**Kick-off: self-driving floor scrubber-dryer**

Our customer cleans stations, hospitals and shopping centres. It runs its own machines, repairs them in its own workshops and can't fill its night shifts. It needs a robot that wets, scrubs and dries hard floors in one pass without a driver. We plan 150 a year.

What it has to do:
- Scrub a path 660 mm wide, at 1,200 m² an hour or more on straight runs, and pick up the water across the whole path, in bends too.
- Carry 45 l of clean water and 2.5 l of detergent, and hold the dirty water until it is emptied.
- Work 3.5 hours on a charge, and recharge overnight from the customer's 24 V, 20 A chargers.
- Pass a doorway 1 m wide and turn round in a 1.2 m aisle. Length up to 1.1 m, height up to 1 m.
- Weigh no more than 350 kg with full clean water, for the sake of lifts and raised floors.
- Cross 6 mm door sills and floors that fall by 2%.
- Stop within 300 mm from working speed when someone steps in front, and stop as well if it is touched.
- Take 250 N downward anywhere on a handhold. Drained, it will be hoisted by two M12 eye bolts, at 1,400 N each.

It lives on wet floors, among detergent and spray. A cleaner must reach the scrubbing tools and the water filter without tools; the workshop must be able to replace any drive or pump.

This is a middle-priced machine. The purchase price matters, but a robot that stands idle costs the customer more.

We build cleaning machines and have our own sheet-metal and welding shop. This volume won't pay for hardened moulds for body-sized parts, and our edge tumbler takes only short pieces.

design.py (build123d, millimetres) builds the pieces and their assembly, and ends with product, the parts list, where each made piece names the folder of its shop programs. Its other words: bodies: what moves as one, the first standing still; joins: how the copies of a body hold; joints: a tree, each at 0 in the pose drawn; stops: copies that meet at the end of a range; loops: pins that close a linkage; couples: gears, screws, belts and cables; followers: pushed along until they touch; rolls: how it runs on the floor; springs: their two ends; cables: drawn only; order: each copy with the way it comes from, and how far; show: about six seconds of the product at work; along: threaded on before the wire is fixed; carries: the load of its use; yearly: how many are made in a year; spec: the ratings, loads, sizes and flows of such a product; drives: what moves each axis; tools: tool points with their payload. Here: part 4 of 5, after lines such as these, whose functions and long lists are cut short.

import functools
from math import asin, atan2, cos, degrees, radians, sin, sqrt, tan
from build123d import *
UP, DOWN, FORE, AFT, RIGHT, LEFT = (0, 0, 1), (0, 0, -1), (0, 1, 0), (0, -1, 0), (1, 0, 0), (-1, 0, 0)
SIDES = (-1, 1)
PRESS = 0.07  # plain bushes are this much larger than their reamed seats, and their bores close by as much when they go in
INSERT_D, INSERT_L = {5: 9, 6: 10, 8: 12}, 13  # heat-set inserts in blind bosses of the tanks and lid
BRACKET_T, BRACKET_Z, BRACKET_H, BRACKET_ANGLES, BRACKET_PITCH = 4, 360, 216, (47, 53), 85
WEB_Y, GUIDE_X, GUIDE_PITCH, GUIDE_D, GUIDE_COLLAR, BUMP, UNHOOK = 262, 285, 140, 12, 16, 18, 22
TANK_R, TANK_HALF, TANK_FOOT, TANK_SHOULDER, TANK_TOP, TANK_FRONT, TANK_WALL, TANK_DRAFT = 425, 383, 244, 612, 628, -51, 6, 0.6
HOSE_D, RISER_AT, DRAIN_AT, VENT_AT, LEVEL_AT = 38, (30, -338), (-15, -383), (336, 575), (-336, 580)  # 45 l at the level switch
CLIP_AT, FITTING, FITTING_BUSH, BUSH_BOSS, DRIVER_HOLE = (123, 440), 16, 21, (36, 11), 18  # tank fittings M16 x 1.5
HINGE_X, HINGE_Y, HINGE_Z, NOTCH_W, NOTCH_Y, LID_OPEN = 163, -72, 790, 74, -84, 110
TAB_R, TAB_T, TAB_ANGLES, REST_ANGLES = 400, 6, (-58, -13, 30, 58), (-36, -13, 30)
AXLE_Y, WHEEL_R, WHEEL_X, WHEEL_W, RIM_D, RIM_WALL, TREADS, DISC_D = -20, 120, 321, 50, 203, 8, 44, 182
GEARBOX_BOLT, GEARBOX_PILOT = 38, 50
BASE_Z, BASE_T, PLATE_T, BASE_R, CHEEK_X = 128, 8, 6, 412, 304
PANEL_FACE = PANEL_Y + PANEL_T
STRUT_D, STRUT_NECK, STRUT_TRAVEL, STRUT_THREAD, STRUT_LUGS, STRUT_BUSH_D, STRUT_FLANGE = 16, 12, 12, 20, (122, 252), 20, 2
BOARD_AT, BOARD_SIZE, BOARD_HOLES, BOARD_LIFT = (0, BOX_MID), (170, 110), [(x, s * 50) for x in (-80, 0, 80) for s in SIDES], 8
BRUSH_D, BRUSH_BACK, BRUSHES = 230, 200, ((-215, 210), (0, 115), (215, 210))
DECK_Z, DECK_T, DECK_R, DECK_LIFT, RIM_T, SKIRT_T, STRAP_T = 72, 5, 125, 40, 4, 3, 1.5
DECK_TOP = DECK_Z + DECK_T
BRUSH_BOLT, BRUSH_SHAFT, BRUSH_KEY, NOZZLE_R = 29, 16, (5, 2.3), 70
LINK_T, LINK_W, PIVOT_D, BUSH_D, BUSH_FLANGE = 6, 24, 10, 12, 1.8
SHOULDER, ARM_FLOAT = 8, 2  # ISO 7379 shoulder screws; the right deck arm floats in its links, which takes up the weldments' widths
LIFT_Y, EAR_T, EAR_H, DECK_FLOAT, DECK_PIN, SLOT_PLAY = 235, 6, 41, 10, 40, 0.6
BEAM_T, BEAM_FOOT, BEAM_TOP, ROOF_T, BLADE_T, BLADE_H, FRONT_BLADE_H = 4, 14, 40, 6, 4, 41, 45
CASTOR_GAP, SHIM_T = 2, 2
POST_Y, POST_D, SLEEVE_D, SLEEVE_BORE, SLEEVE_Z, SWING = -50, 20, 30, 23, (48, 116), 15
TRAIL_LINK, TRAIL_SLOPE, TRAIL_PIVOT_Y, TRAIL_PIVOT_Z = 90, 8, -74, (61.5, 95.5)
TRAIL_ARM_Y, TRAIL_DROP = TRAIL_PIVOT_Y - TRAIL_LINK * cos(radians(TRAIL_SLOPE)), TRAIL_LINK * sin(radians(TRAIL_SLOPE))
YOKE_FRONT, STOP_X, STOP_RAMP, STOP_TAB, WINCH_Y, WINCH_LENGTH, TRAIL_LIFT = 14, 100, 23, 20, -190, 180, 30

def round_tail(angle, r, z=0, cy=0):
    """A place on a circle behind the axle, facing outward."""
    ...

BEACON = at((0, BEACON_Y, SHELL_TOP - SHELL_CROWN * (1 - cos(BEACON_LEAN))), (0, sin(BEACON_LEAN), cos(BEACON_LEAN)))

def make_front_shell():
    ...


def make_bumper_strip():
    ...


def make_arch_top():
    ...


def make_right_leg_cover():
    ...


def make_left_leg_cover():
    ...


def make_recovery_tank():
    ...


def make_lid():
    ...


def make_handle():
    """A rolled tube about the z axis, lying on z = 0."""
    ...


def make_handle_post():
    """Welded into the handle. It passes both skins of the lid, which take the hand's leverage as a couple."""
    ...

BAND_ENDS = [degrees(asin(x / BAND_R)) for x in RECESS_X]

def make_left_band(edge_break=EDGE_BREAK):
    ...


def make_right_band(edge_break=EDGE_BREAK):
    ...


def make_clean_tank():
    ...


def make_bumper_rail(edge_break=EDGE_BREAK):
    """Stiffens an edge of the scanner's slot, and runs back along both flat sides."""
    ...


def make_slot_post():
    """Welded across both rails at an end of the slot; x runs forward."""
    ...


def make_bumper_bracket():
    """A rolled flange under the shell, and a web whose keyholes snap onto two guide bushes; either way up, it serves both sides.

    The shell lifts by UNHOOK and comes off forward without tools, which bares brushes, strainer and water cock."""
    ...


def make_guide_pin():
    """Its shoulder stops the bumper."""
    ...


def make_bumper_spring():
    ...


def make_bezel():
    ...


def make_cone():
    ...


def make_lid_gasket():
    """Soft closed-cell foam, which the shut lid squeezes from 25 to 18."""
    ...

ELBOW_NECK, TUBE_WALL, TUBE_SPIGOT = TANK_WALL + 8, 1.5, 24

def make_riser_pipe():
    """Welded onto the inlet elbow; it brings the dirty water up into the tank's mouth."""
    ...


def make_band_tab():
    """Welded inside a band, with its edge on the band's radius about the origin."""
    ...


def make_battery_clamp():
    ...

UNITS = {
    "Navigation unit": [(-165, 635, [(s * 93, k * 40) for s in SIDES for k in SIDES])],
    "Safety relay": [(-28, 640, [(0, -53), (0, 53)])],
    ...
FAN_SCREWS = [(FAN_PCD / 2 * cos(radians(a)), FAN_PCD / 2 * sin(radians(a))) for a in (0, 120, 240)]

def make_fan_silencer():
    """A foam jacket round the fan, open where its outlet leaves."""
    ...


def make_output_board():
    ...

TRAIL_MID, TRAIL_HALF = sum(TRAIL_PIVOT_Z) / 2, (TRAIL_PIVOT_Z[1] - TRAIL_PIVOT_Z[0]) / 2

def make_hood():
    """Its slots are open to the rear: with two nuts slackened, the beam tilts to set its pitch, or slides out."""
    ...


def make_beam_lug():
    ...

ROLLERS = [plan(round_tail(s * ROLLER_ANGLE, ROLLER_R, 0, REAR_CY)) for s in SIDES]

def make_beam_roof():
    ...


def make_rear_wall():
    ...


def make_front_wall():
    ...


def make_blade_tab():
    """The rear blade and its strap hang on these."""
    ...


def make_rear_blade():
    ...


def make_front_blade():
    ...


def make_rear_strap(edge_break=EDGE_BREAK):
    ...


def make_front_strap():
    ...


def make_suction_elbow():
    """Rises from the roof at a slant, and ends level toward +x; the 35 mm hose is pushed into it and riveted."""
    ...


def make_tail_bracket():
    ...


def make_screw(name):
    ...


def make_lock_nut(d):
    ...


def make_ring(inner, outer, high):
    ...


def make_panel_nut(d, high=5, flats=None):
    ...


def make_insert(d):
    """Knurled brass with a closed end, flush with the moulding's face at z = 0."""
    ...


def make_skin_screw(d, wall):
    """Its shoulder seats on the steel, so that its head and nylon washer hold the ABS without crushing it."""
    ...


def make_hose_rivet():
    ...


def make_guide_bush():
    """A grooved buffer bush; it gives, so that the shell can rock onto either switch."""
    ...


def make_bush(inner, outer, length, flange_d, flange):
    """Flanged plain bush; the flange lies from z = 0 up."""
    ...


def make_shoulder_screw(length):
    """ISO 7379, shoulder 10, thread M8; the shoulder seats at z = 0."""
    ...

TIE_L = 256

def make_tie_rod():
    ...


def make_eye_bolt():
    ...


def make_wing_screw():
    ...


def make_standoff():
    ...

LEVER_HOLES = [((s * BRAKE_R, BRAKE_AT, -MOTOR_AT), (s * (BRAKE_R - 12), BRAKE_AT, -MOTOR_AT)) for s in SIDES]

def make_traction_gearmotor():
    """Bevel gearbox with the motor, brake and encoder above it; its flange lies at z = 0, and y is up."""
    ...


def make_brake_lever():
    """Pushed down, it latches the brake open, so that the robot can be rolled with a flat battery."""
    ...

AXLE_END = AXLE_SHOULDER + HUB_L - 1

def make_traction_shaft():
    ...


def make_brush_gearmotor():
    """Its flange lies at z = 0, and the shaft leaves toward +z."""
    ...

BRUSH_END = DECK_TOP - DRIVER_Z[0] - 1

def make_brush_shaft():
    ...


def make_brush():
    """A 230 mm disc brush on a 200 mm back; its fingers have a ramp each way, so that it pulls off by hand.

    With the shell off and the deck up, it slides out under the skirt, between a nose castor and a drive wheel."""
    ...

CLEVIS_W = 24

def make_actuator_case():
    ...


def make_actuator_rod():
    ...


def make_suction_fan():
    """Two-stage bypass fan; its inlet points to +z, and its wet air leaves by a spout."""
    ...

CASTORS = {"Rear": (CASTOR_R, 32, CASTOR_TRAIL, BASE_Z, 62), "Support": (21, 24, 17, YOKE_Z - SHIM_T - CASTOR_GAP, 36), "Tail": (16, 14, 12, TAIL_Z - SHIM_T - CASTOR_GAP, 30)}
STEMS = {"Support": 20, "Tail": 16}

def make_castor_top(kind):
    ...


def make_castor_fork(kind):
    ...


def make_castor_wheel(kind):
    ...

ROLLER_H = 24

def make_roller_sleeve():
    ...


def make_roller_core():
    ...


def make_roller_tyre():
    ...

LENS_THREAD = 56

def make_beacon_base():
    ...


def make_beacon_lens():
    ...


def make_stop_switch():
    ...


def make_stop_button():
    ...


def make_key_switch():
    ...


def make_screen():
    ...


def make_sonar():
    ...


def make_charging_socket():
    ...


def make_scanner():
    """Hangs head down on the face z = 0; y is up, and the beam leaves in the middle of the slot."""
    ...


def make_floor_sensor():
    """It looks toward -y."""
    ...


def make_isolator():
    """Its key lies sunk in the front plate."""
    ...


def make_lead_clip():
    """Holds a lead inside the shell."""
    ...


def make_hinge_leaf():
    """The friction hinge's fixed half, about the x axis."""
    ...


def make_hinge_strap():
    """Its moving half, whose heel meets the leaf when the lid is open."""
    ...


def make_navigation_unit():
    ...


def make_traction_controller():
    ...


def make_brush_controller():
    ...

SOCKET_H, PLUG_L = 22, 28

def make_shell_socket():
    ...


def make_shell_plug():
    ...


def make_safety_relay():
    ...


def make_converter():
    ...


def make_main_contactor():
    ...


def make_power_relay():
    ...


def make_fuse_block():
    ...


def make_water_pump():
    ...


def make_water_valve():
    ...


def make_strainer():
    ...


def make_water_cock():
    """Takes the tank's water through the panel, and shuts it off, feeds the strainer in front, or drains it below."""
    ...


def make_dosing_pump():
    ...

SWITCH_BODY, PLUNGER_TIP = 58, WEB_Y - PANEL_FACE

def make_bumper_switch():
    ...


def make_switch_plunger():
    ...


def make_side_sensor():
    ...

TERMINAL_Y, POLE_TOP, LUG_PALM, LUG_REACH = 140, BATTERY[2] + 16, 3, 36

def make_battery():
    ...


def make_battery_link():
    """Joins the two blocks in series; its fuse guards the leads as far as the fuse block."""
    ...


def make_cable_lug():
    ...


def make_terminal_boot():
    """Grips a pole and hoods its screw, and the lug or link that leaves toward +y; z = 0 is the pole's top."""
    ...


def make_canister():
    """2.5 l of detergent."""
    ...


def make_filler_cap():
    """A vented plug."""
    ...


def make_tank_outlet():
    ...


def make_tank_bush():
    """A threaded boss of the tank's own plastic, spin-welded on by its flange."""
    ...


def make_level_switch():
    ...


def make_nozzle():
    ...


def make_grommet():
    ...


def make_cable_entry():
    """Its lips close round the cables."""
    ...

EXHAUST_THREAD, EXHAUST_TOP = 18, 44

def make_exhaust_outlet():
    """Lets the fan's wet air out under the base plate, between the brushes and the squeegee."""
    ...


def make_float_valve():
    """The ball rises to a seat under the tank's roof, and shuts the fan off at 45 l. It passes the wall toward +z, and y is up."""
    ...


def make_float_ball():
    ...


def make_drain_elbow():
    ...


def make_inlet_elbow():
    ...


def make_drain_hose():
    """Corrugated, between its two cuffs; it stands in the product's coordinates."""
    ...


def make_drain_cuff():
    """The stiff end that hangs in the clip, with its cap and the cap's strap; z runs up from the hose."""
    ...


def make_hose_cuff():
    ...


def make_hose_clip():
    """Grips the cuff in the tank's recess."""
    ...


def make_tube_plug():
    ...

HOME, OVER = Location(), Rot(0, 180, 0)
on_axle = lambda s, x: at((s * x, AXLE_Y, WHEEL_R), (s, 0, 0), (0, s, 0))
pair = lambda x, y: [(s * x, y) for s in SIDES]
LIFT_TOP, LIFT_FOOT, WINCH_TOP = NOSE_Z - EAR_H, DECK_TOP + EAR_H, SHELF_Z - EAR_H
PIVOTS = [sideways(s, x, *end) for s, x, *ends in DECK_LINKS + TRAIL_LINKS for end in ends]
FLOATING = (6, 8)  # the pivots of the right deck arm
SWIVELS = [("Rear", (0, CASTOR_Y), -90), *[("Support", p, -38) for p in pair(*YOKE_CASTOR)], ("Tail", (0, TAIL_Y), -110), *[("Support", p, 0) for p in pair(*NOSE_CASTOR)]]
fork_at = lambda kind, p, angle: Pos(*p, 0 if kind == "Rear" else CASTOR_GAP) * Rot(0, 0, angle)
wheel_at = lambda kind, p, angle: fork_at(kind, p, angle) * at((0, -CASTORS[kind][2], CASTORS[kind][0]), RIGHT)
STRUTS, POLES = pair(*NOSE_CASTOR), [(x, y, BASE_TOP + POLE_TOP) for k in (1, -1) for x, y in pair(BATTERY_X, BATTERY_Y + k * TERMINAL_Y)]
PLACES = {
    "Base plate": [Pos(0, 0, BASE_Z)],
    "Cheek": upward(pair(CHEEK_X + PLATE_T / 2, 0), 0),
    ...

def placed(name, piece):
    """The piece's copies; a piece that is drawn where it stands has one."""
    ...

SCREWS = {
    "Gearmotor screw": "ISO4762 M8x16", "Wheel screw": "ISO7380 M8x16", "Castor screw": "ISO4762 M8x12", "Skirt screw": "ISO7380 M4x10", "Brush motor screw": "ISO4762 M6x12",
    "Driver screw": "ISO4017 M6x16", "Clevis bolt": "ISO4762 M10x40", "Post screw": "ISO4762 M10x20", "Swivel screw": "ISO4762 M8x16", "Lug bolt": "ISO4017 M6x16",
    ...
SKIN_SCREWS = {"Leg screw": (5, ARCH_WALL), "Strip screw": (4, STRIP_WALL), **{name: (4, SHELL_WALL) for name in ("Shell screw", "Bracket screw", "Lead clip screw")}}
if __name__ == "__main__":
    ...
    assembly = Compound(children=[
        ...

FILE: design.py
        *placed("Hood", make_hood()),  # Hood
        *placed("Beam roof", make_beam_roof()),  # Beam roof
        *placed("Rear wall", make_rear_wall()),  # Rear wall
        *placed("Front wall", make_front_wall()),  # Front wall
        *placed("Blade tab", make_blade_tab()),  # Blade tab
        *placed("Beam lug", make_beam_lug()),  # Beam lug
        *placed("Suction elbow", make_suction_elbow()),  # Suction elbow
        *placed("Tail bracket", make_tail_bracket()),  # Tail bracket
        *placed("Rear blade", make_rear_blade()),  # Rear blade
        *placed("Front blade", make_front_blade()),  # Front blade
        *placed("Rear strap", make_rear_strap()),  # Rear strap
        *placed("Front strap", make_front_strap()),  # Front strap
        *placed("Battery clamp", make_battery_clamp()),  # Battery clamp
        *placed("Output board", make_output_board()),  # Output board
        *placed("Fan silencer", make_fan_silencer()),  # Fan silencer
        *placed("Clean tank", make_clean_tank()),  # Clean tank
        *placed("Recovery tank", make_recovery_tank()),  # Recovery tank
        *placed("Riser pipe", make_riser_pipe()),  # Riser pipe
        *placed("Lid gasket", make_lid_gasket()),  # Lid gasket
        *placed("Left band", make_left_band()),  # Left band
        *placed("Right band", make_right_band()),  # Right band
        *placed("Band tab", make_band_tab()),  # Band tab
        *placed("Lid", make_lid()),  # Lid
        *placed("Handle", make_handle()),  # Handle
        *placed("Handle post", make_handle_post()),  # Handle post
        *placed("Arch top", make_arch_top()),  # Arch top
        *placed("Left leg cover", make_left_leg_cover()),  # Left leg cover
        *placed("Right leg cover", make_right_leg_cover()),  # Right leg cover
        *placed("Cone", make_cone()),  # Cone
        *placed("Bezel", make_bezel()),  # Bezel
        *placed("Guide pin", make_guide_pin()),  # Guide pin
        *placed("Bumper spring", make_bumper_spring()),  # Bumper spring
        *placed("Bumper bracket", make_bumper_bracket()),  # Bumper bracket
        *placed("Bumper rail", make_bumper_rail()),  # Bumper rail
        *placed("Slot post", make_slot_post()),  # Slot post
        *placed("Front shell", make_front_shell()),  # Front shell

        *placed("Bumper strip", make_bumper_strip()),  # Bumper strip
        *placed("Traction gearmotor", make_traction_gearmotor()),  # Traction gearmotor
        *placed("Traction shaft", make_traction_shaft()),  # Traction shaft
        *placed("Brake lever", make_brake_lever()),  # Brake lever
        *placed("Brush gearmotor", make_brush_gearmotor()),  # Brush gearmotor
        *placed("Brush shaft", make_brush_shaft()),  # Brush shaft
        *placed("Brush", make_brush()),  # Brush
        *placed("Nozzle", make_nozzle()),  # Nozzle
        *placed("Actuator case", make_actuator_case()),  # Actuator case
        *placed("Actuator rod", make_actuator_rod()),  # Actuator rod
        *placed("Wing screw", make_wing_screw()),  # Wing screw
        *placed("Roller sleeve", make_roller_sleeve()),  # Roller sleeve
        *placed("Roller core", make_roller_core()),  # Roller core
        *placed("Roller tyre", make_roller_tyre()),  # Roller tyre
        *placed("Battery", make_battery()),  # Battery
        *placed("Battery link", make_battery_link()),  # Battery link
        *placed("Cable lug", make_cable_lug()),  # Cable lug
        *placed("Terminal boot", make_terminal_boot()),  # Terminal boot
        *placed("Isolator", make_isolator()),  # Isolator
        *placed("Tie rod", make_tie_rod()),  # Tie rod
        *placed("Navigation unit", make_navigation_unit()),  # Navigation unit
        *placed("Traction controller", make_traction_controller()),  # Traction controller
        *placed("Brush controller", make_brush_controller()),  # Brush controller
        *placed("Shell socket", make_shell_socket()),  # Shell socket
        *placed("Shell plug", make_shell_plug()),  # Shell plug
        *placed("Lead clip", make_lead_clip()),  # Lead clip
        *placed("Safety relay", make_safety_relay()),  # Safety relay
        *placed("Converter", make_converter()),  # Converter
        *placed("Main contactor", make_main_contactor()),  # Main contactor
        *placed("Power relay", make_power_relay()),  # Power relay
        *placed("Fuse block", make_fuse_block()),  # Fuse block
        *placed("Water pump", make_water_pump()),  # Water pump
        *placed("Water valve", make_water_valve()),  # Water valve
        *placed("Strainer", make_strainer()),  # Strainer
        *placed("Water cock", make_water_cock()),  # Water cock
        *placed("Dosing pump", make_dosing_pump()),  # Dosing pump
        *placed("Bumper switch", make_bumper_switch()),  # Bumper switch
        *placed("Switch plunger", make_switch_plunger()),  # Switch plunger
        *placed("Side sensor", make_side_sensor()),  # Side sensor
        *placed("Standoff", make_standoff()),  # Standoff
        *placed("Suction fan", make_suction_fan()),  # Suction fan
        *placed("Scanner", make_scanner()),  # Scanner
        *placed("Floor sensor", make_floor_sensor()),  # Floor sensor
        *placed("Charging socket", make_charging_socket()),  # Charging socket
        *placed("Tank bush", make_tank_bush()),  # Tank bush
        *placed("Tank outlet", make_tank_outlet()),  # Tank outlet
        *placed("Level switch", make_level_switch()),  # Level switch
        *placed("Filler cap", make_filler_cap()),  # Filler cap
        *placed("Canister", make_canister()),  # Canister
        *placed("Float valve", make_float_valve()),  # Float valve
        *placed("Float ball", make_float_ball()),  # Float ball
        *placed("Grommet", make_grommet()),  # Grommet
        *placed("Cable entry", make_cable_entry()),  # Cable entry
        *placed("Exhaust outlet", make_exhaust_outlet()),  # Exhaust outlet
        *placed("Inlet elbow", make_inlet_elbow()),  # Inlet elbow
        *placed("Drain elbow", make_drain_elbow()),  # Drain elbow
        *placed("Drain hose", make_drain_hose()),  # Drain hose
        *placed("Drain cuff", make_drain_cuff()),  # Drain cuff
        *placed("Hose cuff", make_hose_cuff()),  # Hose cuff
        *placed("Hose clip", make_hose_clip()),  # Hose clip
        *placed("Tube plug", make_tube_plug()),  # Tube plug
        *placed("Hinge leaf", make_hinge_leaf()),  # Hinge leaf
        *placed("Hinge strap", make_hinge_strap()),  # Hinge strap
        *placed("Key switch", make_key_switch()),  # Key switch
        *placed("Stop switch", make_stop_switch()),  # Stop switch
        *placed("Stop button", make_stop_button()),  # Stop button
        *placed("Screen", make_screen()),  # Screen
        *placed("Sonar", make_sonar()),  # Sonar
        *placed("Beacon base", make_beacon_base()),  # Beacon base
        *placed("Beacon lens", make_beacon_lens()),  # Beacon lens
        *placed("Rear castor top", make_castor_top("Rear")),  # Rear castor top
        *placed("Rear castor fork", make_castor_fork("Rear")),  # Rear castor fork
        *placed("Rear castor wheel", make_castor_wheel("Rear")),  # Rear castor wheel
        *placed("Support castor top", make_castor_top("Support")),  # Support castor top
        *placed("Support castor fork", make_castor_fork("Support")),  # Support castor fork
        *placed("Support castor wheel", make_castor_wheel("Support")),  # Support castor wheel
        *placed("Tail castor top", make_castor_top("Tail")),  # Tail castor top
        *placed("Tail castor fork", make_castor_fork("Tail")),  # Tail castor fork
        *placed("Tail castor wheel", make_castor_wheel("Tail")),  # Tail castor wheel
        *placed("Castor nut", make_lock_nut(8)),  # Castor nut
        *placed("Actuator nut", make_lock_nut(8)),  # Actuator nut
        *placed("Clamp nut", make_lock_nut(8)),  # Clamp nut
        *placed("Lug nut", make_lock_nut(6)),  # Lug nut
        *placed("Clevis nut", make_lock_nut(10)),  # Clevis nut
        *placed("Pivot nut", make_panel_nut(8, 4, 13)),  # Pivot nut
        *placed("Driver washer", make_ring(6.6, 24, 2)),  # Driver washer
        *placed("Swivel washer", make_ring(9, 28, 2.5)),  # Swivel washer
        *placed("Handle washer", make_ring(6.6, 22, 2)),  # Handle washer
        *placed("Strut washer", make_ring(6.6, 24, 2)),  # Strut washer
        *placed("Castor shim", make_ring(8.4, 24, SHIM_T)),  # Castor shim
        *placed("Stop washer", make_ring(6.4, 18, 1.6)),  # Stop washer
        *placed("Link bush", make_bush(PIVOT_D + PRESS + 0.04, BUSH_D + PRESS, BUSH_FLANGE + LINK_T, 18, BUSH_FLANGE)),  # Link bush
        *placed("Swivel bush", make_bush(POST_D + PRESS + 0.08, SLEEVE_BORE + PRESS, 20, 28, 2)),  # Swivel bush
        *placed("Strut bush", make_bush(STRUT_D + PRESS + 0.08, STRUT_BUSH_D + PRESS, 18, 26, STRUT_FLANGE)),  # Strut bush
        *placed("Neck bush", make_bush(STRUT_NECK + PRESS + 0.08, STRUT_BUSH_D + PRESS, STRUT_FLANGE + BASE_T, 26, STRUT_FLANGE)),  # Neck bush
        *placed("Guide bush", make_guide_bush()),  # Guide bush
        *placed("Pivot screw", make_shoulder_screw(SHOULDER)),  # Pivot screw
        *placed("Long pivot screw", make_shoulder_screw(SHOULDER + 2 * ARM_FLOAT)),  # Long pivot screw
        *placed("Actuator pin", make_shoulder_screw(CLEVIS_W + 1)),  # Actuator pin
        *placed("Deck pin", make_shoulder_screw(DECK_PIN)),  # Deck pin
        *placed("Rope eye", make_eye_bolt()),  # Rope eye
        *placed("Hose rivet", make_hose_rivet()),  # Hose rivet
        *placed("Socket nut", make_panel_nut(24)),  # Socket nut
        *placed("Sonar nut", make_panel_nut(24)),  # Sonar nut
        *placed("Switch nut", make_panel_nut(22)),  # Switch nut
        *placed("Beacon nut", make_panel_nut(20)),  # Beacon nut
        *placed("Tank nut", make_panel_nut(HOSE_D + 2, 8)),  # Tank nut
        *placed("Tank insert", make_insert(8)),  # Tank insert
        *placed("Clip insert", make_insert(6)),  # Clip insert
        *placed("Lid insert", make_insert(5)),  # Lid insert
        *placed("Gearmotor screw", make_screw(SCREWS["Gearmotor screw"])),  # Gearmotor screw
        *placed("Wheel screw", make_screw(SCREWS["Wheel screw"])),  # Wheel screw
        *placed("Castor screw", make_screw(SCREWS["Castor screw"])),  # Castor screw
        *placed("Skirt screw", make_screw(SCREWS["Skirt screw"])),  # Skirt screw
        *placed("Brush motor screw", make_screw(SCREWS["Brush motor screw"])),  # Brush motor screw
        *placed("Driver screw", make_screw(SCREWS["Driver screw"])),  # Driver screw
        *placed("Clevis bolt", make_screw(SCREWS["Clevis bolt"])),  # Clevis bolt
        *placed("Post screw", make_screw(SCREWS["Post screw"])),  # Post screw
        *placed("Swivel screw", make_screw(SCREWS["Swivel screw"])),  # Swivel screw
        *placed("Lug bolt", make_screw(SCREWS["Lug bolt"])),  # Lug bolt
        *placed("Strap screw", make_screw(SCREWS["Strap screw"])),  # Strap screw
        *placed("Roller screw", make_screw(SCREWS["Roller screw"])),  # Roller screw
        *placed("Tail bolt", make_screw(SCREWS["Tail bolt"])),  # Tail bolt
        *placed("Unit screw", make_screw(SCREWS["Unit screw"])),  # Unit screw
        *placed("Board screw", make_screw(SCREWS["Board screw"])),  # Board screw
        *placed("Terminal screw", make_screw(SCREWS["Terminal screw"])),  # Terminal screw
        *placed("Fan screw", make_screw(SCREWS["Fan screw"])),  # Fan screw
        *placed("Sensor screw", make_screw(SCREWS["Sensor screw"])),  # Sensor screw
        *placed("Tank screw", make_screw(SCREWS["Tank screw"])),  # Tank screw
        *placed("Clip screw", make_screw(SCREWS["Clip screw"])),  # Clip screw
        *placed("Band screw", make_screw(SCREWS["Band screw"])),  # Band screw
        *placed("Handle screw", make_screw(SCREWS["Handle screw"])),  # Handle screw
        *placed("Lid screw", make_screw(SCREWS["Lid screw"])),  # Lid screw
        *placed("Hinge screw", make_screw(SCREWS["Hinge screw"])),  # Hinge screw
        *placed("Leg screw", make_skin_screw(*SKIN_SCREWS["Leg screw"])),  # Leg screw
        *placed("Cone screw", make_screw(SCREWS["Cone screw"])),  # Cone screw
        *placed("Bezel screw", make_screw(SCREWS["Bezel screw"])),  # Bezel screw
        *placed("Guide screw", make_screw(SCREWS["Guide screw"])),  # Guide screw
        *placed("Stop screw", make_screw(SCREWS["Stop screw"])),  # Stop screw
        *placed("Scanner screw", make_screw(SCREWS["Scanner screw"])),  # Scanner screw
        *placed("Strut screw", make_screw(SCREWS["Strut screw"])),  # Strut screw
        *placed("Sill screw", make_screw(SCREWS["Sill screw"])),  # Sill screw
        *placed("Isolator screw", make_screw(SCREWS["Isolator screw"])),  # Isolator screw
        *placed("Cover screw", make_screw(SCREWS["Cover screw"])),  # Cover screw
        *placed("Strip screw", make_skin_screw(*SKIN_SCREWS["Strip screw"])),  # Strip screw
        *placed("Shell screw", make_skin_screw(*SKIN_SCREWS["Shell screw"])),  # Shell screw
        *placed("Bracket screw", make_skin_screw(*SKIN_SCREWS["Bracket screw"])),  # Bracket screw
        *placed("Lead clip screw", make_skin_screw(*SKIN_SCREWS["Lead clip screw"])),  # Lead clip screw
    ])


# ---------------------------------------------------------------- The product

# Made pieces by material and finish
MADE = {
    ("mild steel S235", "#3a3d40 paint"): ["Base plate", "Cheek", "Battery rail", "Swing stop", "Tank pad", "Shelf", "Hoop", "Hoop rib", "Front panel", "Box plate", "Nose beam", "Nose rib", "Strut lug", "Sensor tab", "Actuator ear", "Fan bracket", "Lifting boss", "Screen post", "Wheel hub", "Wheel web", "Wheel rim"],
    ("rubber NR", "#b3a892 rubber"): ["Tyre"],
    ("aluminium 5052-H32", "#d22630 paint"): ["Wheel disc"],
    ("stainless steel 304", "stainless steel"): ["Deck plate", "Deck rim", "Deck arm", "Deck ear", "Skirt strap", "Deck link", "Swivel post", "Swivel sleeve", "Link plate", "Trail link", "Yoke", "Hood", "Rear strap", "Front strap", "Riser pipe", "Handle", "Handle post", "Guide pin", "Bumper spring", "Nose strut", "Strut spring"],
    ("aluminium 5052-H32", "aluminium"): ["Box cover"],
    ("rubber EPDM", "#2b2b2b rubber"): ["Skirt"],
    ("acetal (POM)", "white plastic"): ["Brush driver"],
    ("mild steel S235", "zinc steel"): ["Beam roof", "Rear wall", "Front wall", "Blade tab", "Beam lug", "Suction elbow", "Tail bracket", "Battery clamp", "Battery stop"],
    ("rubber NBR", "#a9a496 rubber"): ["Rear blade"],
    ("rubber NR", "#c08a3e rubber"): ["Front blade"],
    ("FR4", "green plastic"): ["Output board"],
    ("foam", "#4a4a4a foam"): ["Fan silencer"],
    ("HDPE", "#e8e6dc plastic"): ["Clean tank"],
    ("HDPE", "#d91e2a plastic"): ["Recovery tank", "Lid"],
    ("foam", "black foam"): ["Lid gasket"],
    ("mild steel S235", "#bdbec4 paint"): ["Left band", "Right band", "Band tab"],
    ("ABS", "#97989b paint"): ["Arch top", "Left leg cover", "Right leg cover"],
    ("acetal (POM)", "black plastic"): ["Cone"],
    ("aluminium 5052-H32", "#2a2428 paint"): ["Bezel"],
    ("mild steel S235", "black paint"): ["Bumper bracket", "Bumper rail", "Slot post"],
    ("ABS", "#e8302a plastic"): ["Front shell", "Bumper strip"],
}


def every(*names):
    return [f"{name}-{k + 1}" for name in names for k in range(len(PLACES.get(name, [HOME])))]


def nth(k, *names):
    return [f"{name}-{k}" for name in names]


def xyz(place):
    return [round(v, 3) for v in (place.position if isinstance(place, Location) else place)]


def thread(male, d, pitch, a, b, x=0, y=0):
    return {"male": male, "d": d, "pitch": pitch, "from": [x, y, a], "to": [x, y, b]}


def buy(name, finish, grams=None, material=None, threads=None, **more):
    given = {"bought": name, "finish": finish, "grams": grams, "material": material, "threads": threads, **more}
    return {k: v for k, v in given.items() if v}


PITCH = {3: 0.5, 4: 0.7, 5: 0.8, 6: 1, 8: 1.25, 10: 1.5, 12: 1.75, FITTING: 1.5}
tapped = lambda d, a, b, points=((0, 0),): [thread(False, d, PITCH.get(d, 1.5), a, b, x, y) for x, y in points]
stud = lambda d, a, b: [thread(True, d, PITCH.get(d, 1.5), a, b)]
square = lambda half: [(s * half, k * half) for s in SIDES for k in SIDES]
BLACK, GREY, BRIGHT, PLATED = "black plastic", "#6d7074 plastic", "stainless steel", "zinc steel"
TRACTION = "geared DC motor 24 V 150 W, 63:1, 48 rpm, with spring-applied brake, hand release and encoder"
BRUSH_MOTOR = "geared DC motor 24 V 100 W, 15:1, 200 rpm, IP65"
ACTUATOR = "linear actuator 24 V 20 W, 750 N, stroke 50, self-locking, with end switches"
CASTOR_NAMES = {"Rear": "swivel castor 100 x 32, 150 kg, with plate and foot guard", "Support": "swivel castor 42 x 24, 35 kg, with M8 stem", "Tail": "swivel castor 32 x 14 with M8 stem"}
ROLLER, HINGE, BUMPER_SWITCH = "guide roller 54 x 20 with ball bearings", f"torque hinge, stainless, 8 Nm, with stop at {LID_OPEN} degrees", "plunger switch 24 V, two NC contacts, 20 mm overtravel"
DRAIN, FLOAT, STOP, LAMP = "drain hose 38 with cuffs, clamp and cap", "float shut-off 38 with seal, cage and ball", "emergency stop switch 22 mm, two NC contacts", "LED beacon 24 V 3 W"

BOUGHT = {
    "Traction gearmotor": buy(TRACTION, "#26282b paint", 8200, threads=tapped(8, 0, -14, square(GEARBOX_BOLT)) + [{"male": False, "d": 6, "pitch": PITCH[6], "from": a, "to": b} for a, b in LEVER_HOLES]),
    "Brake lever": buy("screw-in lever M6 for a brake's hand release", "#c8323f plastic", 25, threads=stud(6, 0, -9)),
    "Traction shaft": buy(TRACTION, "steel", 800, threads=tapped(8, AXLE_END, AXLE_END - 18)),
    "Brush gearmotor": buy(BRUSH_MOTOR, "#26282b paint", 3900, threads=tapped(6, 0, -12, square(BRUSH_BOLT))),
    "Brush shaft": buy(BRUSH_MOTOR, BRIGHT, 190, threads=tapped(6, BRUSH_END, BRUSH_END - 18)),
    "Brush": buy("disc brush 230 with three lugs and snap fingers", "#2f3338 plastic", 750, "PP"),
    "Actuator case": buy(ACTUATOR, BLACK, 650),
    "Actuator rod": buy(ACTUATOR, "aluminium", 130),
    "Suction fan": buy("bypass suction fan 24 V 300 W, 10 kPa, with outlet spout", "#26282b paint", 2100, threads=tapped(5, 0, -10, FAN_SCREWS)),
    "Rear castor top": buy(CASTOR_NAMES["Rear"], PLATED, 400),
    "Rear castor fork": buy(CASTOR_NAMES["Rear"], "#c8323f paint", 450),
    "Rear castor wheel": buy(CASTOR_NAMES["Rear"], "#55585c rubber", 300),
    **{f"{k} castor top": buy(CASTOR_NAMES[k], PLATED, 45, threads=stud(8, CASTORS[k][3], CASTORS[k][3] + STEMS[k])) for k in STEMS},
    **{f"{k} castor fork": buy(CASTOR_NAMES[k], PLATED, 70) for k in STEMS},
    "Support castor wheel": buy(CASTOR_NAMES["Support"], "#b5622a plastic", 35),
    "Tail castor wheel": buy(CASTOR_NAMES["Tail"], "#e6e6e6 plastic", 12),
    "Roller sleeve": buy(ROLLER, BRIGHT, 8),
    "Roller core": buy(ROLLER, "#3b3b3e plastic", 30),
    "Roller tyre": buy(ROLLER, "#a4a4b0 plastic", 35),
    "Battery": buy("AGM battery 12 V 96 Ah, M8 terminals", "#54575b plastic", 36000, threads=tapped(8, POLE_TOP, POLE_TOP - 12, [(0, s * TERMINAL_Y) for s in SIDES])),
    "Battery link": buy("insulated battery link with 100 A fuse", BLACK, 160),
    "Cable lug": buy("tinned cable lug 16 mm2, M8", "tin", None, "copper C110"),
    "Terminal boot": buy("clip-on terminal boot for M8 battery poles", "black rubber", None, "rubber EPDM"),
    "Isolator": buy("flush battery isolator 24 V 100 A, with shrouded studs", "#d22630 plastic", 150),
    "Navigation unit": buy("navigation computer 24 V 20 W with CAN and sonar inputs", "aluminium", 1600),
    "Traction controller": buy("two-channel motor controller 24 V, 2 x 30 A, with brake outputs, encoder inputs, a safe enable for each direction and CAN", "aluminium", 750),
    "Brush controller": buy("three-channel motor controller 24 V, 3 x 9 A, potted, with current limit, stall cut-out and CAN", "aluminium", 280),
    "Shell socket": buy("sealed M12 socket on a foot", BLACK, 20, threads=[thread(False, 12, 1, SOCKET_H, SOCKET_H - 10)]),
    "Shell plug": buy("sealed M12 plug", BLACK, 15, threads=[thread(True, 12, 1, 0, -8)]),
    "Lead clip": buy("cable eye with M4 thread", BLACK, None, "PA6", tapped(4, 0, 6)),
    "Safety relay": buy("configurable safety relay 24 V, 12 inputs, 3 safe outputs", "#e3c01c plastic", 380),
    "Converter": buy("DC/DC converter 24 V to 24 V, 60 W", "aluminium", 260),
    "Main contactor": buy("DC contactor 24 V 80 A", BLACK, 380),
    "Power relay": buy("power relay 24 V 40 A", BLACK, 50),
    "Fuse block": buy("fuse block with an 80 A main fuse, five blade fuses on two buses, and a minus bar", BLACK, 220),
    "Water pump": buy("diaphragm pump 24 V 15 W", BLACK, 650),
    "Water valve": buy("solenoid valve 24 V 6 W", BLACK, 140),
    "Strainer": buy("inline water strainer, 80 mesh", "#c9d4d8 plastic", 110),
    "Water cock": buy("three-way ball valve (shut, feed, drain) with hose barbs 10", BLACK, 70),
    "Dosing pump": buy("peristaltic pump 24 V 5 W", GREY, 260),
    "Bumper switch": buy(BUMPER_SWITCH, GREY, 90),
    "Switch plunger": buy(BUMPER_SWITCH, BRIGHT, 15),
    "Side sensor": buy("infrared distance sensor 24 V", "#c4c6c8 plastic", 50),
    "Floor sensor": buy("infrared step sensor 24 V, IP67, with safety output", BLACK, 35),
    "Scanner": buy("safety laser scanner 24 V 4 W, 270 degrees", BLACK, 300, threads=tapped(5, 0, 10, pair(20, 0))),
    "Sonar": buy("ultrasonic sensor M24, 24 V", BLACK, 35, threads=stud(24, 0, -30)),
    "Screen": buy("touch screen 5.7 inch, 24 V 5 W", "#cfc9cf plastic", 380),
    "Key switch": buy("key switch 22 mm, three positions (off, push, run)", BLACK, 60, threads=stud(22, 0, -44)),
    "Stop switch": buy(STOP, "#f2c014 plastic", 45, threads=stud(22, 0, -48)),
    "Stop button": buy(STOP, "#e0403a plastic", 6),
    "Beacon base": buy(LAMP, BLACK, 90, threads=stud(20, 0, -16) + tapped(LENS_THREAD, 27, 19)),
    "Beacon lens": buy(LAMP, "#c80f14 plastic", 40, threads=stud(LENS_THREAD, 27, 21)),
    "Charging socket": buy("charging socket 24 V 20 A with interlock contact", BLACK, 50, threads=stud(24, 0, -20)),
    "Hinge leaf": buy(HINGE, BRIGHT, 120),
    "Hinge strap": buy(HINGE, BRIGHT, 140),
    "Canister": buy("detergent canister 2.5 l with suction lance", "#f0efe8 plastic", 180, "HDPE"),
    "Filler cap": buy("vented tank plug 80", "#2458a6 plastic", None, "TPE"),
    "Tank outlet": buy("tank outlet M16 x 1.5 with seal and hose barb 10", BLACK, None, "PP", stud(FITTING, 0, -FITTING)),
    "Level switch": buy("capacitive level switch M16 x 1.5 with seal, 24 V", "white plastic", 25, "PP", stud(FITTING, 0, -FITTING)),
    "Nozzle": buy("hose nipple M5 for 4 mm hose", BRIGHT, None, "stainless steel 304", stud(5, 0, -6)),
    "Grommet": buy("cable grommet 10 x 18", "black rubber", None, "rubber EPDM"),
    "Cable entry": buy("snap-in cable entry strip 240 x 16 with sealing lips", "black rubber", None, "rubber EPDM"),
    "Exhaust outlet": buy("bulkhead hose spigot 38", BLACK, None, "PP", stud(HOSE_D + 2, 0, EXHAUST_THREAD)),
    "Inlet elbow": buy("stainless tank elbow 38 with seal, and a threaded socket for 35 mm hose", BRIGHT, None, "stainless steel 304", stud(HOSE_D + 2, 0, ELBOW_NECK)),
    "Float valve": buy(FLOAT, GREY, 130, "PP", stud(HOSE_D + 2, -TANK_WALL, 12)),
    "Float ball": buy(FLOAT, "white plastic", 28, "PP", rattles=True),  # it is lifted by the water
    "Drain elbow": buy("tank elbow 38 with seal", BLACK, None, "PP", stud(HOSE_D + 2, 0, ELBOW_NECK)),
    "Drain hose": buy(DRAIN, "#17181a plastic", 150, "TPE"),
    "Drain cuff": buy(DRAIN, "#232427 plastic", 200, "TPE"),
    "Hose cuff": buy(DRAIN, "#232427 plastic", 30, "TPE"),
    "Hose clip": buy("pipe clip 44", BLACK, None, "PP"),
    "Tube plug": buy("ribbed tube plug 35", BLACK, None, "LDPE"),
    **{name: buy(f"plastic ring nut M{d} x 1.5", BLACK, None, "PA6", tapped(d, 0, high)) for name, d, high in (("Socket nut", 24, 5), ("Sonar nut", 24, 5), ("Switch nut", 22, 5), ("Beacon nut", 20, 5), ("Tank nut", HOSE_D + 2, 8))},
    **{name: buy(f"knurled heat-set insert M{d}, closed end", "brass", None, "brass C360", tapped(d, 0, 1.5 - INSERT_L)) for name, d in (("Tank insert", 8), ("Clip insert", 6), ("Lid insert", 5))},
    "Tank bush": buy("spin-weld boss M16 x 1.5", "#e8e6dc plastic", None, "HDPE", tapped(FITTING, BUSH_BOSS[1], BUSH_BOSS[1] - FITTING)),
    **{name: buy(f"flanged plain bush {size}", "#d9c98a plastic", None, "acetal (POM)") for name, size in (("Link bush", "10 x 12"), ("Swivel bush", "20 x 23"), ("Strut bush", "16 x 20"), ("Neck bush", "12 x 20"))},
    "Guide bush": buy("grooved buffer bush 12 x 18, 95 Shore A", BLACK, None, "TPE"),
    **{name: buy(f"shoulder screw 10 x {length}, M8 (ISO 7379)", BRIGHT, None, "stainless steel 304", stud(8, 0, -13)) for name, length in (("Pivot screw", SHOULDER), ("Long pivot screw", SHOULDER + 2 * ARM_FLOAT), ("Actuator pin", CLEVIS_W + 1), ("Deck pin", DECK_PIN))},
    **{name: buy(f"large washer {size}", BRIGHT, None, "stainless steel 304") for name, size in (("Driver washer", "6.6 x 24 x 2"), ("Strut washer", "6.6 x 24 x 2"), ("Handle washer", "6.6 x 22 x 2"), ("Castor shim", "8.4 x 24 x 2"), ("Swivel washer", "9 x 28 x 2.5"), ("Stop washer", "6.4 x 18 x 1.6"))},
    **{name: buy(f"button head shoulder screw M{d}, shoulder {d + 1} x {wall}, with nylon washer and patch", BRIGHT, None, "stainless steel 304", stud(d, -wall, -wall - 4.5)) for name, (d, wall) in SKIN_SCREWS.items()},
    "Hose rivet": buy("sealed blind rivet 4 x 8", BRIGHT, None, "stainless steel 304"),
    "Rope eye": buy("eye bolt M6", BRIGHT, None, "stainless steel 304", stud(6, 0, -8)),
    "Wing screw": buy("wing screw M4 x 10 (DIN 316)", BRIGHT, None, "stainless steel 304", stud(4, 0, -10)),
    "Standoff": buy("hexagon spacer M3 x 8, male and female", "brass", None, "brass C360", stud(3, 0, -4) + tapped(3, BOARD_LIFT, 1.5)),
    **{name: buy(size, BRIGHT) for name, size in {**SCREWS, "Castor nut": "ISO7040 M8", "Actuator nut": "ISO7040 M8", "Clamp nut": "ISO7040 M8", "Lug nut": "ISO7040 M6", "Clevis nut": "ISO7040 M10", "Pivot nut": "ISO4035 M8", "Tie rod": f"ROD M8x{TIE_L}"}.items()},
}

HANDS = ("left", "right")
LINK_BODIES = [f"{hand} {level} {kind} link" for kind in ("deck", "trail") for hand in HANDS for level in ("lower", "upper")]
CASTOR_BODIES = (("rear castor", "Rear", 1), ("left yoke castor", "Support", 1), ("right yoke castor", "Support", 2), ("tail castor", "Tail", 1), ("left nose castor", "Support", 3), ("right nose castor", "Support", 4))
BRUSH_BODIES = ("left brush", "middle brush", "right brush")
PIVOT_SCREWS = dict(zip([k for k in range(1, len(PIVOTS) + 1) if k not in FLOATING] + list(FLOATING), every("Pivot screw", "Long pivot screw")))
pivot_screws = lambda *numbers: [copy for k in numbers for copy in (PIVOT_SCREWS[k], f"Pivot nut-{k}")]
BODIES = {
    "frame": ["Base plate-1"],
    **{f"{hand} wheel": nth(k, "Traction shaft", "Wheel hub", "Wheel web", "Wheel rim", "Tyre", "Wheel disc", "Wheel screw") for k, hand in enumerate(HANDS, 1)},
    **{f"{name} {part}": nth(k, f"{kind} castor {part}") for name, kind, k in CASTOR_BODIES for part in ("fork", "wheel")},
    **{f"{hand} nose strut": nth(k, "Nose strut", "Strut washer", "Strut screw") + [f"Support castor top-{k + 2}", f"Castor shim-{k + 3}"] for k, hand in enumerate(HANDS, 1)},
    **{name: [link_copy, f"Link bush-{2 * k + 1}", f"Link bush-{2 * k + 2}"] for k, (name, link_copy) in enumerate(zip(LINK_BODIES, every("Deck link", "Trail link")))},
    "deck": every("Deck plate", "Deck rim", "Deck arm", "Deck ear", "Skirt", "Skirt strap", "Skirt screw", "Brush gearmotor", "Brush motor screw", "Nozzle") + pivot_screws(2, 4, 6, 8),
    **{name: nth(k, "Brush shaft", "Brush driver", "Driver washer", "Driver screw", "Brush") for k, name in enumerate(BRUSH_BODIES, 1)},
    "deck actuator": ["Actuator case-1"],
    "deck actuator rod": ["Actuator rod-1", "Deck pin-1", "Actuator nut-2"],
    "rope actuator rod": nth(2, "Actuator rod", "Clevis bolt", "Clevis nut"),
    "swivel": every("Swivel sleeve", "Swivel bush") + ["Link plate-1", "Link plate-2"] + pivot_screws(9, 11, 13, 15),
    "squeegee": every("Yoke", "Hood", "Rope eye", "Beam roof", "Rear wall", "Front wall", "Blade tab", "Beam lug", "Suction elbow", "Hose rivet", "Lug bolt", "Lug nut", "Rear blade", "Front blade", "Rear strap", "Front strap", "Strap screw",
                      "Wing screw", "Roller sleeve", "Roller screw", "Tail bracket", "Tail bolt", "Tail castor top") + ["Link plate-3", "Link plate-4"] + pivot_screws(10, 12, 14, 16)
                + [copy for name, count in (("Support castor top", 2), ("Castor shim", 3), ("Castor nut", 3)) for copy in every(name)[:count]],
    **{f"{hand} roller": nth(k, "Roller core", "Roller tyre") for k, hand in enumerate(HANDS, 1)},
    "bumper": every("Front shell", "Bumper strip", "Bumper bracket", "Guide bush", "Bumper rail", "Slot post", "Strip screw", "Shell screw", "Bracket screw", "Lead clip", "Lead clip screw", "Sonar", "Sonar nut", "Beacon base", "Beacon lens", "Beacon nut"),
    **{f"{hand} plunger": nth(k, "Switch plunger") for k, hand in enumerate(HANDS, 1)},
    "lid": every("Lid", "Handle", "Tube plug", "Handle post", "Handle washer", "Handle screw", "Hinge strap", "Lid insert", "Lid screw"),
}


def joint(name, kind, on, moves, point, axis, span=None, **more):
    return {"name": name, "type": kind, "on": on, "moves": moves, "at": xyz(point), "axis": xyz(axis), **({"range": span} if span else {}), **more}


LINKS = list(zip(LINK_BODIES, ["frame"] * 4 + ["swivel"] * 4, ["deck"] * 4 + ["squeegee"] * 4, PIVOTS[::2], PIVOTS[1::2]))
TRAIL_SWEEP = TRAIL_SLOPE + degrees(asin((TRAIL_LIFT - TRAIL_DROP) / TRAIL_LINK))
JOINTS = [
    *[joint(f"{hand} wheel", "hinge", "frame", f"{hand} wheel", on_axle(s, WHEEL_X), LEFT) for s, hand in zip(SIDES, HANDS)],
    *[joint(name, "hinge", on, name, root, RIGHT) for name, on, _, root, _ in LINKS[:4]],
    # Each actuator runs on past 0 for the rest of its 50 mm, so that deck and squeegee ride on the floor by their weight
    joint("deck actuator tilt", "hinge", "frame", "deck actuator", (0, LIFT_Y, LIFT_TOP), RIGHT),
    joint("deck lift", "slide", "deck actuator", "deck actuator rod", (0, LIFT_Y, LIFT_TOP - 110), UP, [0, DECK_LIFT]),
    joint("deck float", "turn-slide", "deck actuator rod", "deck", (0, LIFT_Y, LIFT_FOOT), UP, {"slide": [0, 2 * DECK_FLOAT]}, about=RIGHT),
    *[joint(name, "hinge", "deck", name, (x, y, DECK_TOP), UP) for name, (x, y) in zip(BRUSH_BODIES, BRUSHES)],
    joint("squeegee swing", "hinge", "frame", "swivel", (0, POST_Y, TRAIL_MID), UP, [-SWING, SWING]),
    *[joint(name, "hinge", on, name, root, LEFT) for name, on, _, root, _ in LINKS[4:]],
    joint("squeegee level", "hinge", LINK_BODIES[4], "squeegee", PIVOTS[9], RIGHT),
    joint("squeegee lift", "slide", "frame", "rope actuator rod", (0, WINCH_Y, WINCH_TOP - 110), UP, [0, TRAIL_LIFT]),
    *[joint(f"{hand} nose strut", "turn-slide", "frame", f"{hand} nose strut", (x, y, STRUT_LUGS[0]), UP, {"slide": [0, STRUT_TRAVEL]}) for hand, (x, y) in zip(HANDS, STRUTS)],
    *[joint(f"{name} swivel", "hinge", on, f"{name} fork", fork_at(*c) * Pos(0, 0, CASTORS[kind][3] - 12), UP)
      for (name, kind, _), c, on in zip(CASTOR_BODIES, SWIVELS, ["frame", *["squeegee"] * 3, *[f"{hand} nose strut" for hand in HANDS]])],
    *[joint(f"{name} wheel", "hinge", f"{name} fork", f"{name} wheel", wheel_at(*c), wheel_at(*c).z_axis.direction) for (name, _, _), c in zip(CASTOR_BODIES, SWIVELS)],
    *[joint(f"{hand} roller", "hinge", "squeegee", f"{hand} roller", (x, y, BEAM_TOP + ROLLER_H / 2), UP) for hand, (x, y) in zip(HANDS, ROLLERS)],
    # The guide bushes give, so a knock off centre or from the side rocks the shell onto the nearer switch
    joint("bumper", "slide", "frame", "bumper", (0, WEB_Y, BRACKET_Z), AFT, [0, BUMP]),
    *[joint(f"{hand} plunger", "slide", "frame", f"{hand} plunger", (x, PANEL_FACE + SWITCH_BODY - 10, z), AFT, [0, BUMP + 2]) for hand, (x, z, _) in zip(HANDS, UNITS["Bumper switch"])],
    joint("lid", "hinge", "frame", "lid", (0, HINGE_Y, HINGE_Z), LEFT, [0, LID_OPEN], holds_by=["Hinge leaf-1", "Hinge strap-1"]),
]


def joins(kind, host, *copies):
    return [[copy, host, kind] for copy in copies]


def each(kind, name, host):
    """Joins each copy of one piece to the copy of another that has its number."""
    return [[a, b, kind] for a, b in zip(every(name), every(host))]


INSERTS = {"Recovery tank-1": every("Tank insert")[:4] + every("Clip insert"), "Clean tank-1": every("Tank insert")[4:], "Lid-1": every("Lid insert")}
JOINS = [
    # MAG fillet welds of the frame, the bumper's carrier, the bands and the wheels
    *joins("weld", "Base plate-1", *every("Cheek", "Battery rail", "Swing stop", "Nose rib")), *each("weld", "Tank pad", "Cheek"),
    *joins("weld", "Shelf-1", *every("Cheek", "Hoop", "Front panel", "Nose rib"), "Actuator ear-2"),
    *joins("weld", "Front panel-1", *every("Cheek", "Nose beam", "Nose rib", "Fan bracket", "Box plate")), *joins("weld", "Nose beam-1", *every("Nose rib"), "Actuator ear-1"),
    *[[lug, f"Nose rib-{k // 2 + 1}", "weld"] for k, lug in enumerate(every("Strut lug"))], *each("weld", "Sensor tab", "Nose rib"),
    *joins("weld", "Hoop-1", *every("Hoop rib", "Lifting boss", "Screen post")),
    *[[post, rail, "weld"] for post in every("Slot post") for rail in every("Bumper rail")],
    *[[tab, "Left band-1" if a < BAND_ENDS[0] else "Right band-1", "weld"] for tab, a in zip(every("Band tab"), TAB_ANGLES + REST_ANGLES)],
    *each("weld", "Wheel web", "Wheel hub"), *each("weld", "Wheel rim", "Wheel web"), *each("overmould", "Tyre", "Wheel rim"),
    # TIG welds of the deck, the squeegee, the handle and the riser
    *joins("weld", "Handle-1", *every("Handle post")), ["Riser pipe-1", "Inlet elbow-1", "weld"],
    *joins("weld", "Deck plate-1", *every("Deck rim", "Deck arm", "Deck ear")),
    *joins("weld", "Swivel sleeve-1", "Link plate-1", "Link plate-2"), *joins("weld", "Yoke-1", "Link plate-3", "Link plate-4", *every("Hood")),
    *joins("weld", "Beam roof-1", *every("Rear wall", "Front wall", "Beam lug", "Suction elbow")), *joins("weld", "Rear wall-1", *every("Blade tab")),
    # Bushes and brushes
    *[[bush, every("Deck link", "Trail link")[k // 2], "press"] for k, bush in enumerate(every("Link bush"))],
    *[[bush, f"Bumper bracket-{k // 2 + 1}", "snap"] for k, bush in enumerate(every("Guide bush"))],
    *[[f"{name}-{k}", f"Strut lug-{2 * k - low}", "press"] for k in (1, 2) for name, low in (("Strut bush", 1), ("Neck bush", 0))],
    *joins("press", "Swivel sleeve-1", *every("Swivel bush")), *each("snap", "Brush", "Brush driver"),
    # The inserts go hot into their blind bosses, and the polyethylene flows into their knurls; the tank bushes are spin-welded on
    *[[insert, host, "press"] for host, inserts in INSERTS.items() for insert in inserts],
    *joins("weld", "Recovery tank-1", "Tank bush-1"), *joins("weld", "Clean tank-1", *every("Tank bush")[1:]),
    ["Filler cap-1", "Clean tank-1", "press"], *joins("press", "Handle-1", *every("Tube plug")), ["Hose rivet-1", "Suction elbow-1", "crimp"],
    *joins("snap", "Front panel-1", *every("Grommet")), *[[entry, f"Box plate-{k // 2 + 1}", "snap"] for k, entry in enumerate(every("Cable entry"))],
    *[[boot, f"Battery-{k % 2 + 1}", "clamp"] for k, boot in enumerate(every("Terminal boot"))], ["Hose cuff-1", "Drain elbow-1", "press"], ["Drain cuff-1", "Hose clip-1", "clamp"],
    ["Lid gasket-1", "Recovery tank-1", "press"],  # it also has a self-adhesive back
    ["Fan silencer-1", "Suction fan-1", "glue"], ["Screen-1", "Bezel-1", "glue"], ["Canister-1", "Shelf-1", "rests"],
]


def put(copies, way=None, travel=40, **more):
    return {"put": [copies] if isinstance(copies, str) else copies, **({"from": xyz(way), "travel": travel} if way else {}), **more}


def driven(name, travel=25, only=None):
    """Steps that bring a piece's copies in along their own axes; those that point the same way share a step."""
    ways = {}
    for k, (copy, place) in enumerate(zip(every(name), PLACES[name]), 1):
        if not only or k in only:
            ways.setdefault(tuple(xyz(place.z_axis.direction)), []).append(copy)
    return [put(copies, way, travel) for way, copies in ways.items()]


def group(name, steps, way=None, travel=40, **more):
    return [{"group": name, "steps": steps}, put("@" + name, way, travel, **more)]


def wheel_steps(k, out):
    wheel = [put(f"Wheel hub-{k}"), put(f"Wheel web-{k}", out), put(f"Wheel rim-{k}", out, 60), put(f"Tyre-{k}", out, 60)]
    return [*group(f"wheel {k}", wheel, out, 70), put(f"Wheel disc-{k}", out)]


def link_steps(k):
    name, out = every("Deck link", "Trail link")[k], PIVOTS[2 * k].z_axis.direction
    return group(LINK_BODIES[k], [put(name), put([f"Link bush-{2 * k + 1}", f"Link bush-{2 * k + 2}"], -out, 15)], path=[xyz(out * 4), [0, 250, 0]] if k < 4 else [xyz(out * 20)])


def band_steps(hand):
    tabs = [(j[0], a) for j, a in zip([j for j in JOINS if j[0].startswith("Band tab")], TAB_ANGLES + REST_ANGLES) if j[1].startswith(hand)]
    return group(f"{hand.lower()} band", [put(f"{hand} band-1"), *[put(tab, -round_tail(a, 1).z_axis.direction) for tab, a in tabs]], AFT, 380)

def strut_steps(k):
    strut = [put(castor("Support", k + 2)), put(f"Castor shim-{k + 3}", UP), put(f"Nose strut-{k}", UP), put(f"Strut spring-{k}", UP, 200)]
    return [*group(f"nose strut {k}", strut, DOWN, 210), put(f"Strut washer-{k}", UP, 20)]


def trail_nut_step(k):
    """These jam nuts come up between the links."""
    place = PLACES["Pivot nut"][k - 1]
    return put(f"Pivot nut-{k}", path=[xyz(place.z_axis.direction * 8), xyz((0, (TRAIL_PIVOT_Y + TRAIL_ARM_Y) / 2 - place.position.Y, 0)), [0, 0, -150]])


def battery_steps(k):
    return group(f"battery {k}", [put(f"Battery-{k}"), put(f"Cable lug-{k}", UP), put(f"Terminal screw-{k}", UP), put(f"Terminal boot-{k}", UP)], AFT, 450)


castor = lambda kind, k=1: nth(k, *(f"{kind} castor {part}" for part in ("top", "fork", "wheel")))
shimmed = lambda kind, k, seat: [*group(f"castor {seat}", [put(castor(kind, k)), put(f"Castor shim-{seat}", UP)], DOWN), put(f"Castor nut-{seat}", UP, 20)]
ORDER = [
    put("Base plate-1"), put(every("Battery rail"), UP), put(every("Swing stop"), DOWN), put(every("Cheek"), UP, 80), put(every("Tank pad"), UP), put("Shelf-1", UP), put("Actuator ear-2", DOWN),
    put("Front panel-1", FORE), put(every("Nose rib"), DOWN, 280), put("Hoop-1", UP, 200), put(every("Hoop rib", "Lifting boss", "Screen post"), UP), put("Nose beam-1", FORE, 250),
    put(every("Fan bracket", "Box plate"), FORE), put("Actuator ear-1", DOWN), put(every("Strut lug"), FORE), put("Sensor tab-1", LEFT), put("Sensor tab-2", RIGHT),
    *driven("Guide pin"), *driven("Guide screw"), *driven("Grommet"), *driven("Cable entry"), *driven("Charging socket"), *driven("Socket nut"), *driven("Isolator", 50), *driven("Isolator screw"),
    put("Scanner-1", FORE), *driven("Scanner screw"), *driven("Floor sensor"), *driven("Sensor screw", 30), put(every("Strut bush", "Neck bush"), DOWN, 25),
    *[put(nth(k, "Traction gearmotor", "Traction shaft"), DOWN, 330) for k in (1, 2)], *driven("Gearmotor screw"), put(every("Brake lever"), path=[[0, 12, 0], [0, 0, -130], [0, 250, 0]]),
    *wheel_steps(1, LEFT), *wheel_steps(2, RIGHT), *driven("Wheel screw"), put(castor("Rear"), DOWN), *driven("Castor screw"),
    put("Swivel post-1", DOWN), put("Post screw-1", path=[[0, 0, 60], [0, -400, 0]]),
    put(nth(2, "Actuator case", "Actuator rod"), AFT, 60), put(every("Clevis bolt"), path=[[45, 0, 0], [0, -300, 0]]), put(every("Clevis nut"), path=[[-20, 0, 0], [0, -300, 0]]),
    put(nth(1, "Actuator case", "Actuator rod"), DOWN, 250), put("Actuator pin-1", path=[[90, 0, 0], [0, 250, 0]]), put("Actuator nut-1", path=[[-70, 0, 0], [0, 250, 0]]),
    *[put(every(name), FORE, 130) for name in UNITS if name != "Bumper switch"], *[put(nth(k, "Bumper switch", "Switch plunger"), FORE) for k in (1, 2)], *driven("Unit screw", 130),
    *driven("Standoff", 130), put("Output board-1", FORE, 130), *driven("Board screw", 130), put("Box cover-1", FORE, 130), *driven("Cover screw"),
    *group("fan", [put("Suction fan-1"), put("Fan silencer-1", LEFT, 140)], path=[[-34, 0, 0], [0, 0, 200]]), *driven("Fan screw"), *driven("Shell plug"),
    *group("clean tank", [put("Clean tank-1"), *driven("Tank insert", only=range(5, 9)), *driven("Tank bush", only=(2, 3))], path=[[0, 0, BUSH_BOSS[1] + 1], [0, -300, 0]]), *driven("Tank screw", 300, range(5, 9)),
    put(["Tank outlet-1", "Level switch-2"], DOWN, 300), put("Filler cap-1", UP),
    put("Exhaust outlet-1", DOWN, 50), put(["Tank nut-4", "Tank outlet-2"], path=[[0, 0, 45], [0, 250, 0]]),
    *battery_steps(1), *battery_steps(2), put("Battery stop-1", AFT), *driven("Sill screw"), *driven("Tie rod"), put("Battery clamp-1", UP), *driven("Clamp nut"),
    put("Battery link-1", UP), *driven("Terminal screw", only=(3, 4)), *driven("Terminal boot", 30, (3, 4)),
    *band_steps("Left"), *band_steps("Right"), *driven("Band screw"),
    *group("recovery tank", [
        put("Recovery tank-1"), *driven("Tank insert", only=range(1, 5)), *driven("Clip insert"), *driven("Tank bush", only=[1]), *driven("Level switch", 70, [1]), *driven("Hose clip"), *driven("Clip screw"),
        put(["Float valve-1", "Float ball-1"], path=[[0, -45, 0], [0, 0, -20], [-83, -125, 0], [-153, -25, 0], [-100, 0, 0], [0, -34, 0], [0, 0, 220]]), *driven("Tank nut", only=[1]),
        *group("riser", [put("Inlet elbow-1"), put("Riser pipe-1", UP)], DOWN, 400), put("Tank nut-3", UP, 420), put("Lid gasket-1", UP)], path=[[0, -45, 0], [0, 0, 560]]),
    *driven("Tank screw", only=range(1, 5)), put("Drain elbow-1", path=[[0, 0, -15], [0, -5, 0], [0, 0, -155]]), put("Tank nut-2", path=[[0, 0, 190], [-30, 76, 0], [0, 0, 220]]), put("Canister-1", UP, 350),
    put(["Drain hose-1", "Drain cuff-1", "Hose cuff-1"], path=[[26, 0, 0], [0, -80, 0]]),
    *group("deck", [
        put("Deck plate-1"), put("Deck rim-1", DOWN), put(every("Deck arm", "Deck ear"), UP), put("Skirt-1", DOWN, 80), put("Skirt strap-1", DOWN, 80), *driven("Skirt screw"), *driven("Nozzle"),
        *[put(nth(k, "Brush gearmotor", "Brush shaft"), UP, 60) for k in (1, 2, 3)], *driven("Brush motor screw"),
        put(every("Brush driver"), DOWN, 50), *driven("Driver washer"), *driven("Driver screw"), put(every("Brush"), DOWN)], DOWN, 270),
    *[step for k in range(4) for step in link_steps(k)], *driven("Pivot screw", only=range(1, 7)), *driven("Long pivot screw", 30), *driven("Pivot nut", 12, range(1, 9)),
    put("Deck pin-1", path=[[100, 0, 0], [0, 0, 90], [0, 250, 0]]), put("Actuator nut-2", path=[[-70, 0, 0], [0, 0, 90], [0, 250, 0]]),
    *strut_steps(1), *strut_steps(2), *driven("Strut screw"),
    *group("swivel", [put("Swivel sleeve-1"), put("Link plate-1", LEFT), put("Link plate-2", RIGHT), put("Swivel bush-1", DOWN), put("Swivel bush-2", UP)], DOWN, 90), *driven("Swivel washer"), *driven("Swivel screw"),
    *group("yoke", [put("Yoke-1"), put(["Link plate-3", "Link plate-4"], FORE), put(every("Hood"), UP), *driven("Rope eye"), *shimmed("Support", 1, 1), *shimmed("Support", 2, 2)], DOWN, 110),
    *[step for k in range(4, 8) for step in link_steps(k)], *driven("Pivot screw", only=range(7, 15)), *map(trail_nut_step, range(9, 17)),
    *group("beam", [
        put("Beam roof-1"), put("Rear wall-1", DOWN), *driven("Blade tab"), put("Front wall-1", DOWN), put(every("Beam lug", "Suction elbow"), UP), *driven("Hose rivet"),
        put("Front blade-1", DOWN, 50), put("Front strap-1", DOWN), put("Rear blade-1", AFT), put("Rear strap-1", AFT), *driven("Strap screw"), *driven("Wing screw"),
        *[put(nth(k, "Roller sleeve", "Roller core", "Roller tyre"), UP) for k in (1, 2)], *driven("Roller screw", 35),
        put("Tail bracket-1", UP), *driven("Tail bolt"), *shimmed("Tail", 1, 3)], DOWN, 90), *driven("Lug bolt"), *driven("Lug nut", 12),
    *group("lid", [
        put("Lid-1"), *driven("Lid insert"), *group("handle", [put("Handle-1"), put(every("Handle post"), DOWN), *driven("Tube plug")], UP, 120), *driven("Handle washer"), *driven("Handle screw"),
        *[put(nth(k, "Hinge leaf", "Hinge strap"), DOWN, 60) for k in (1, 2)], *driven("Lid screw")], UP, 200), *driven("Hinge screw"),
    put("Left leg cover-1", LEFT), put("Right leg cover-1", RIGHT), *driven("Leg screw"),
    *group("arch top", [put("Arch top-1"), *driven("Cone"), *driven("Cone screw"), put("Key switch-1", UP, 50), put(["Stop switch-1", "Stop button-1"], UP, 55), *driven("Switch nut", 50)], UP, 200),
    *group("screen", [put("Bezel-1"), put("Screen-1", DOWN)], UP), *driven("Bezel screw"),
    put(every("Bumper spring"), FORE, 100), *driven("Guide bush"), *driven("Stop washer"), *driven("Stop screw"),
    *group("shell", [
        put("Front shell-1"), *group("carrier", [put("Bumper rail-1"), put(every("Slot post"), UP), put("Bumper rail-2", UP)], DOWN), *driven("Shell screw"), put("Bumper strip-1", DOWN, 140), *driven("Strip screw"),
        put(every("Bumper bracket"), AFT, 250), *driven("Bracket screw"), *driven("Lead clip"), *driven("Lead clip screw"),
        *driven("Sonar"), *driven("Sonar nut", 35), put(["Beacon base-1", "Beacon lens-1"], BEACON.z_axis.direction), *driven("Beacon nut")], path=[[0, 0, UNHOOK], [0, 420, 0]]),
]
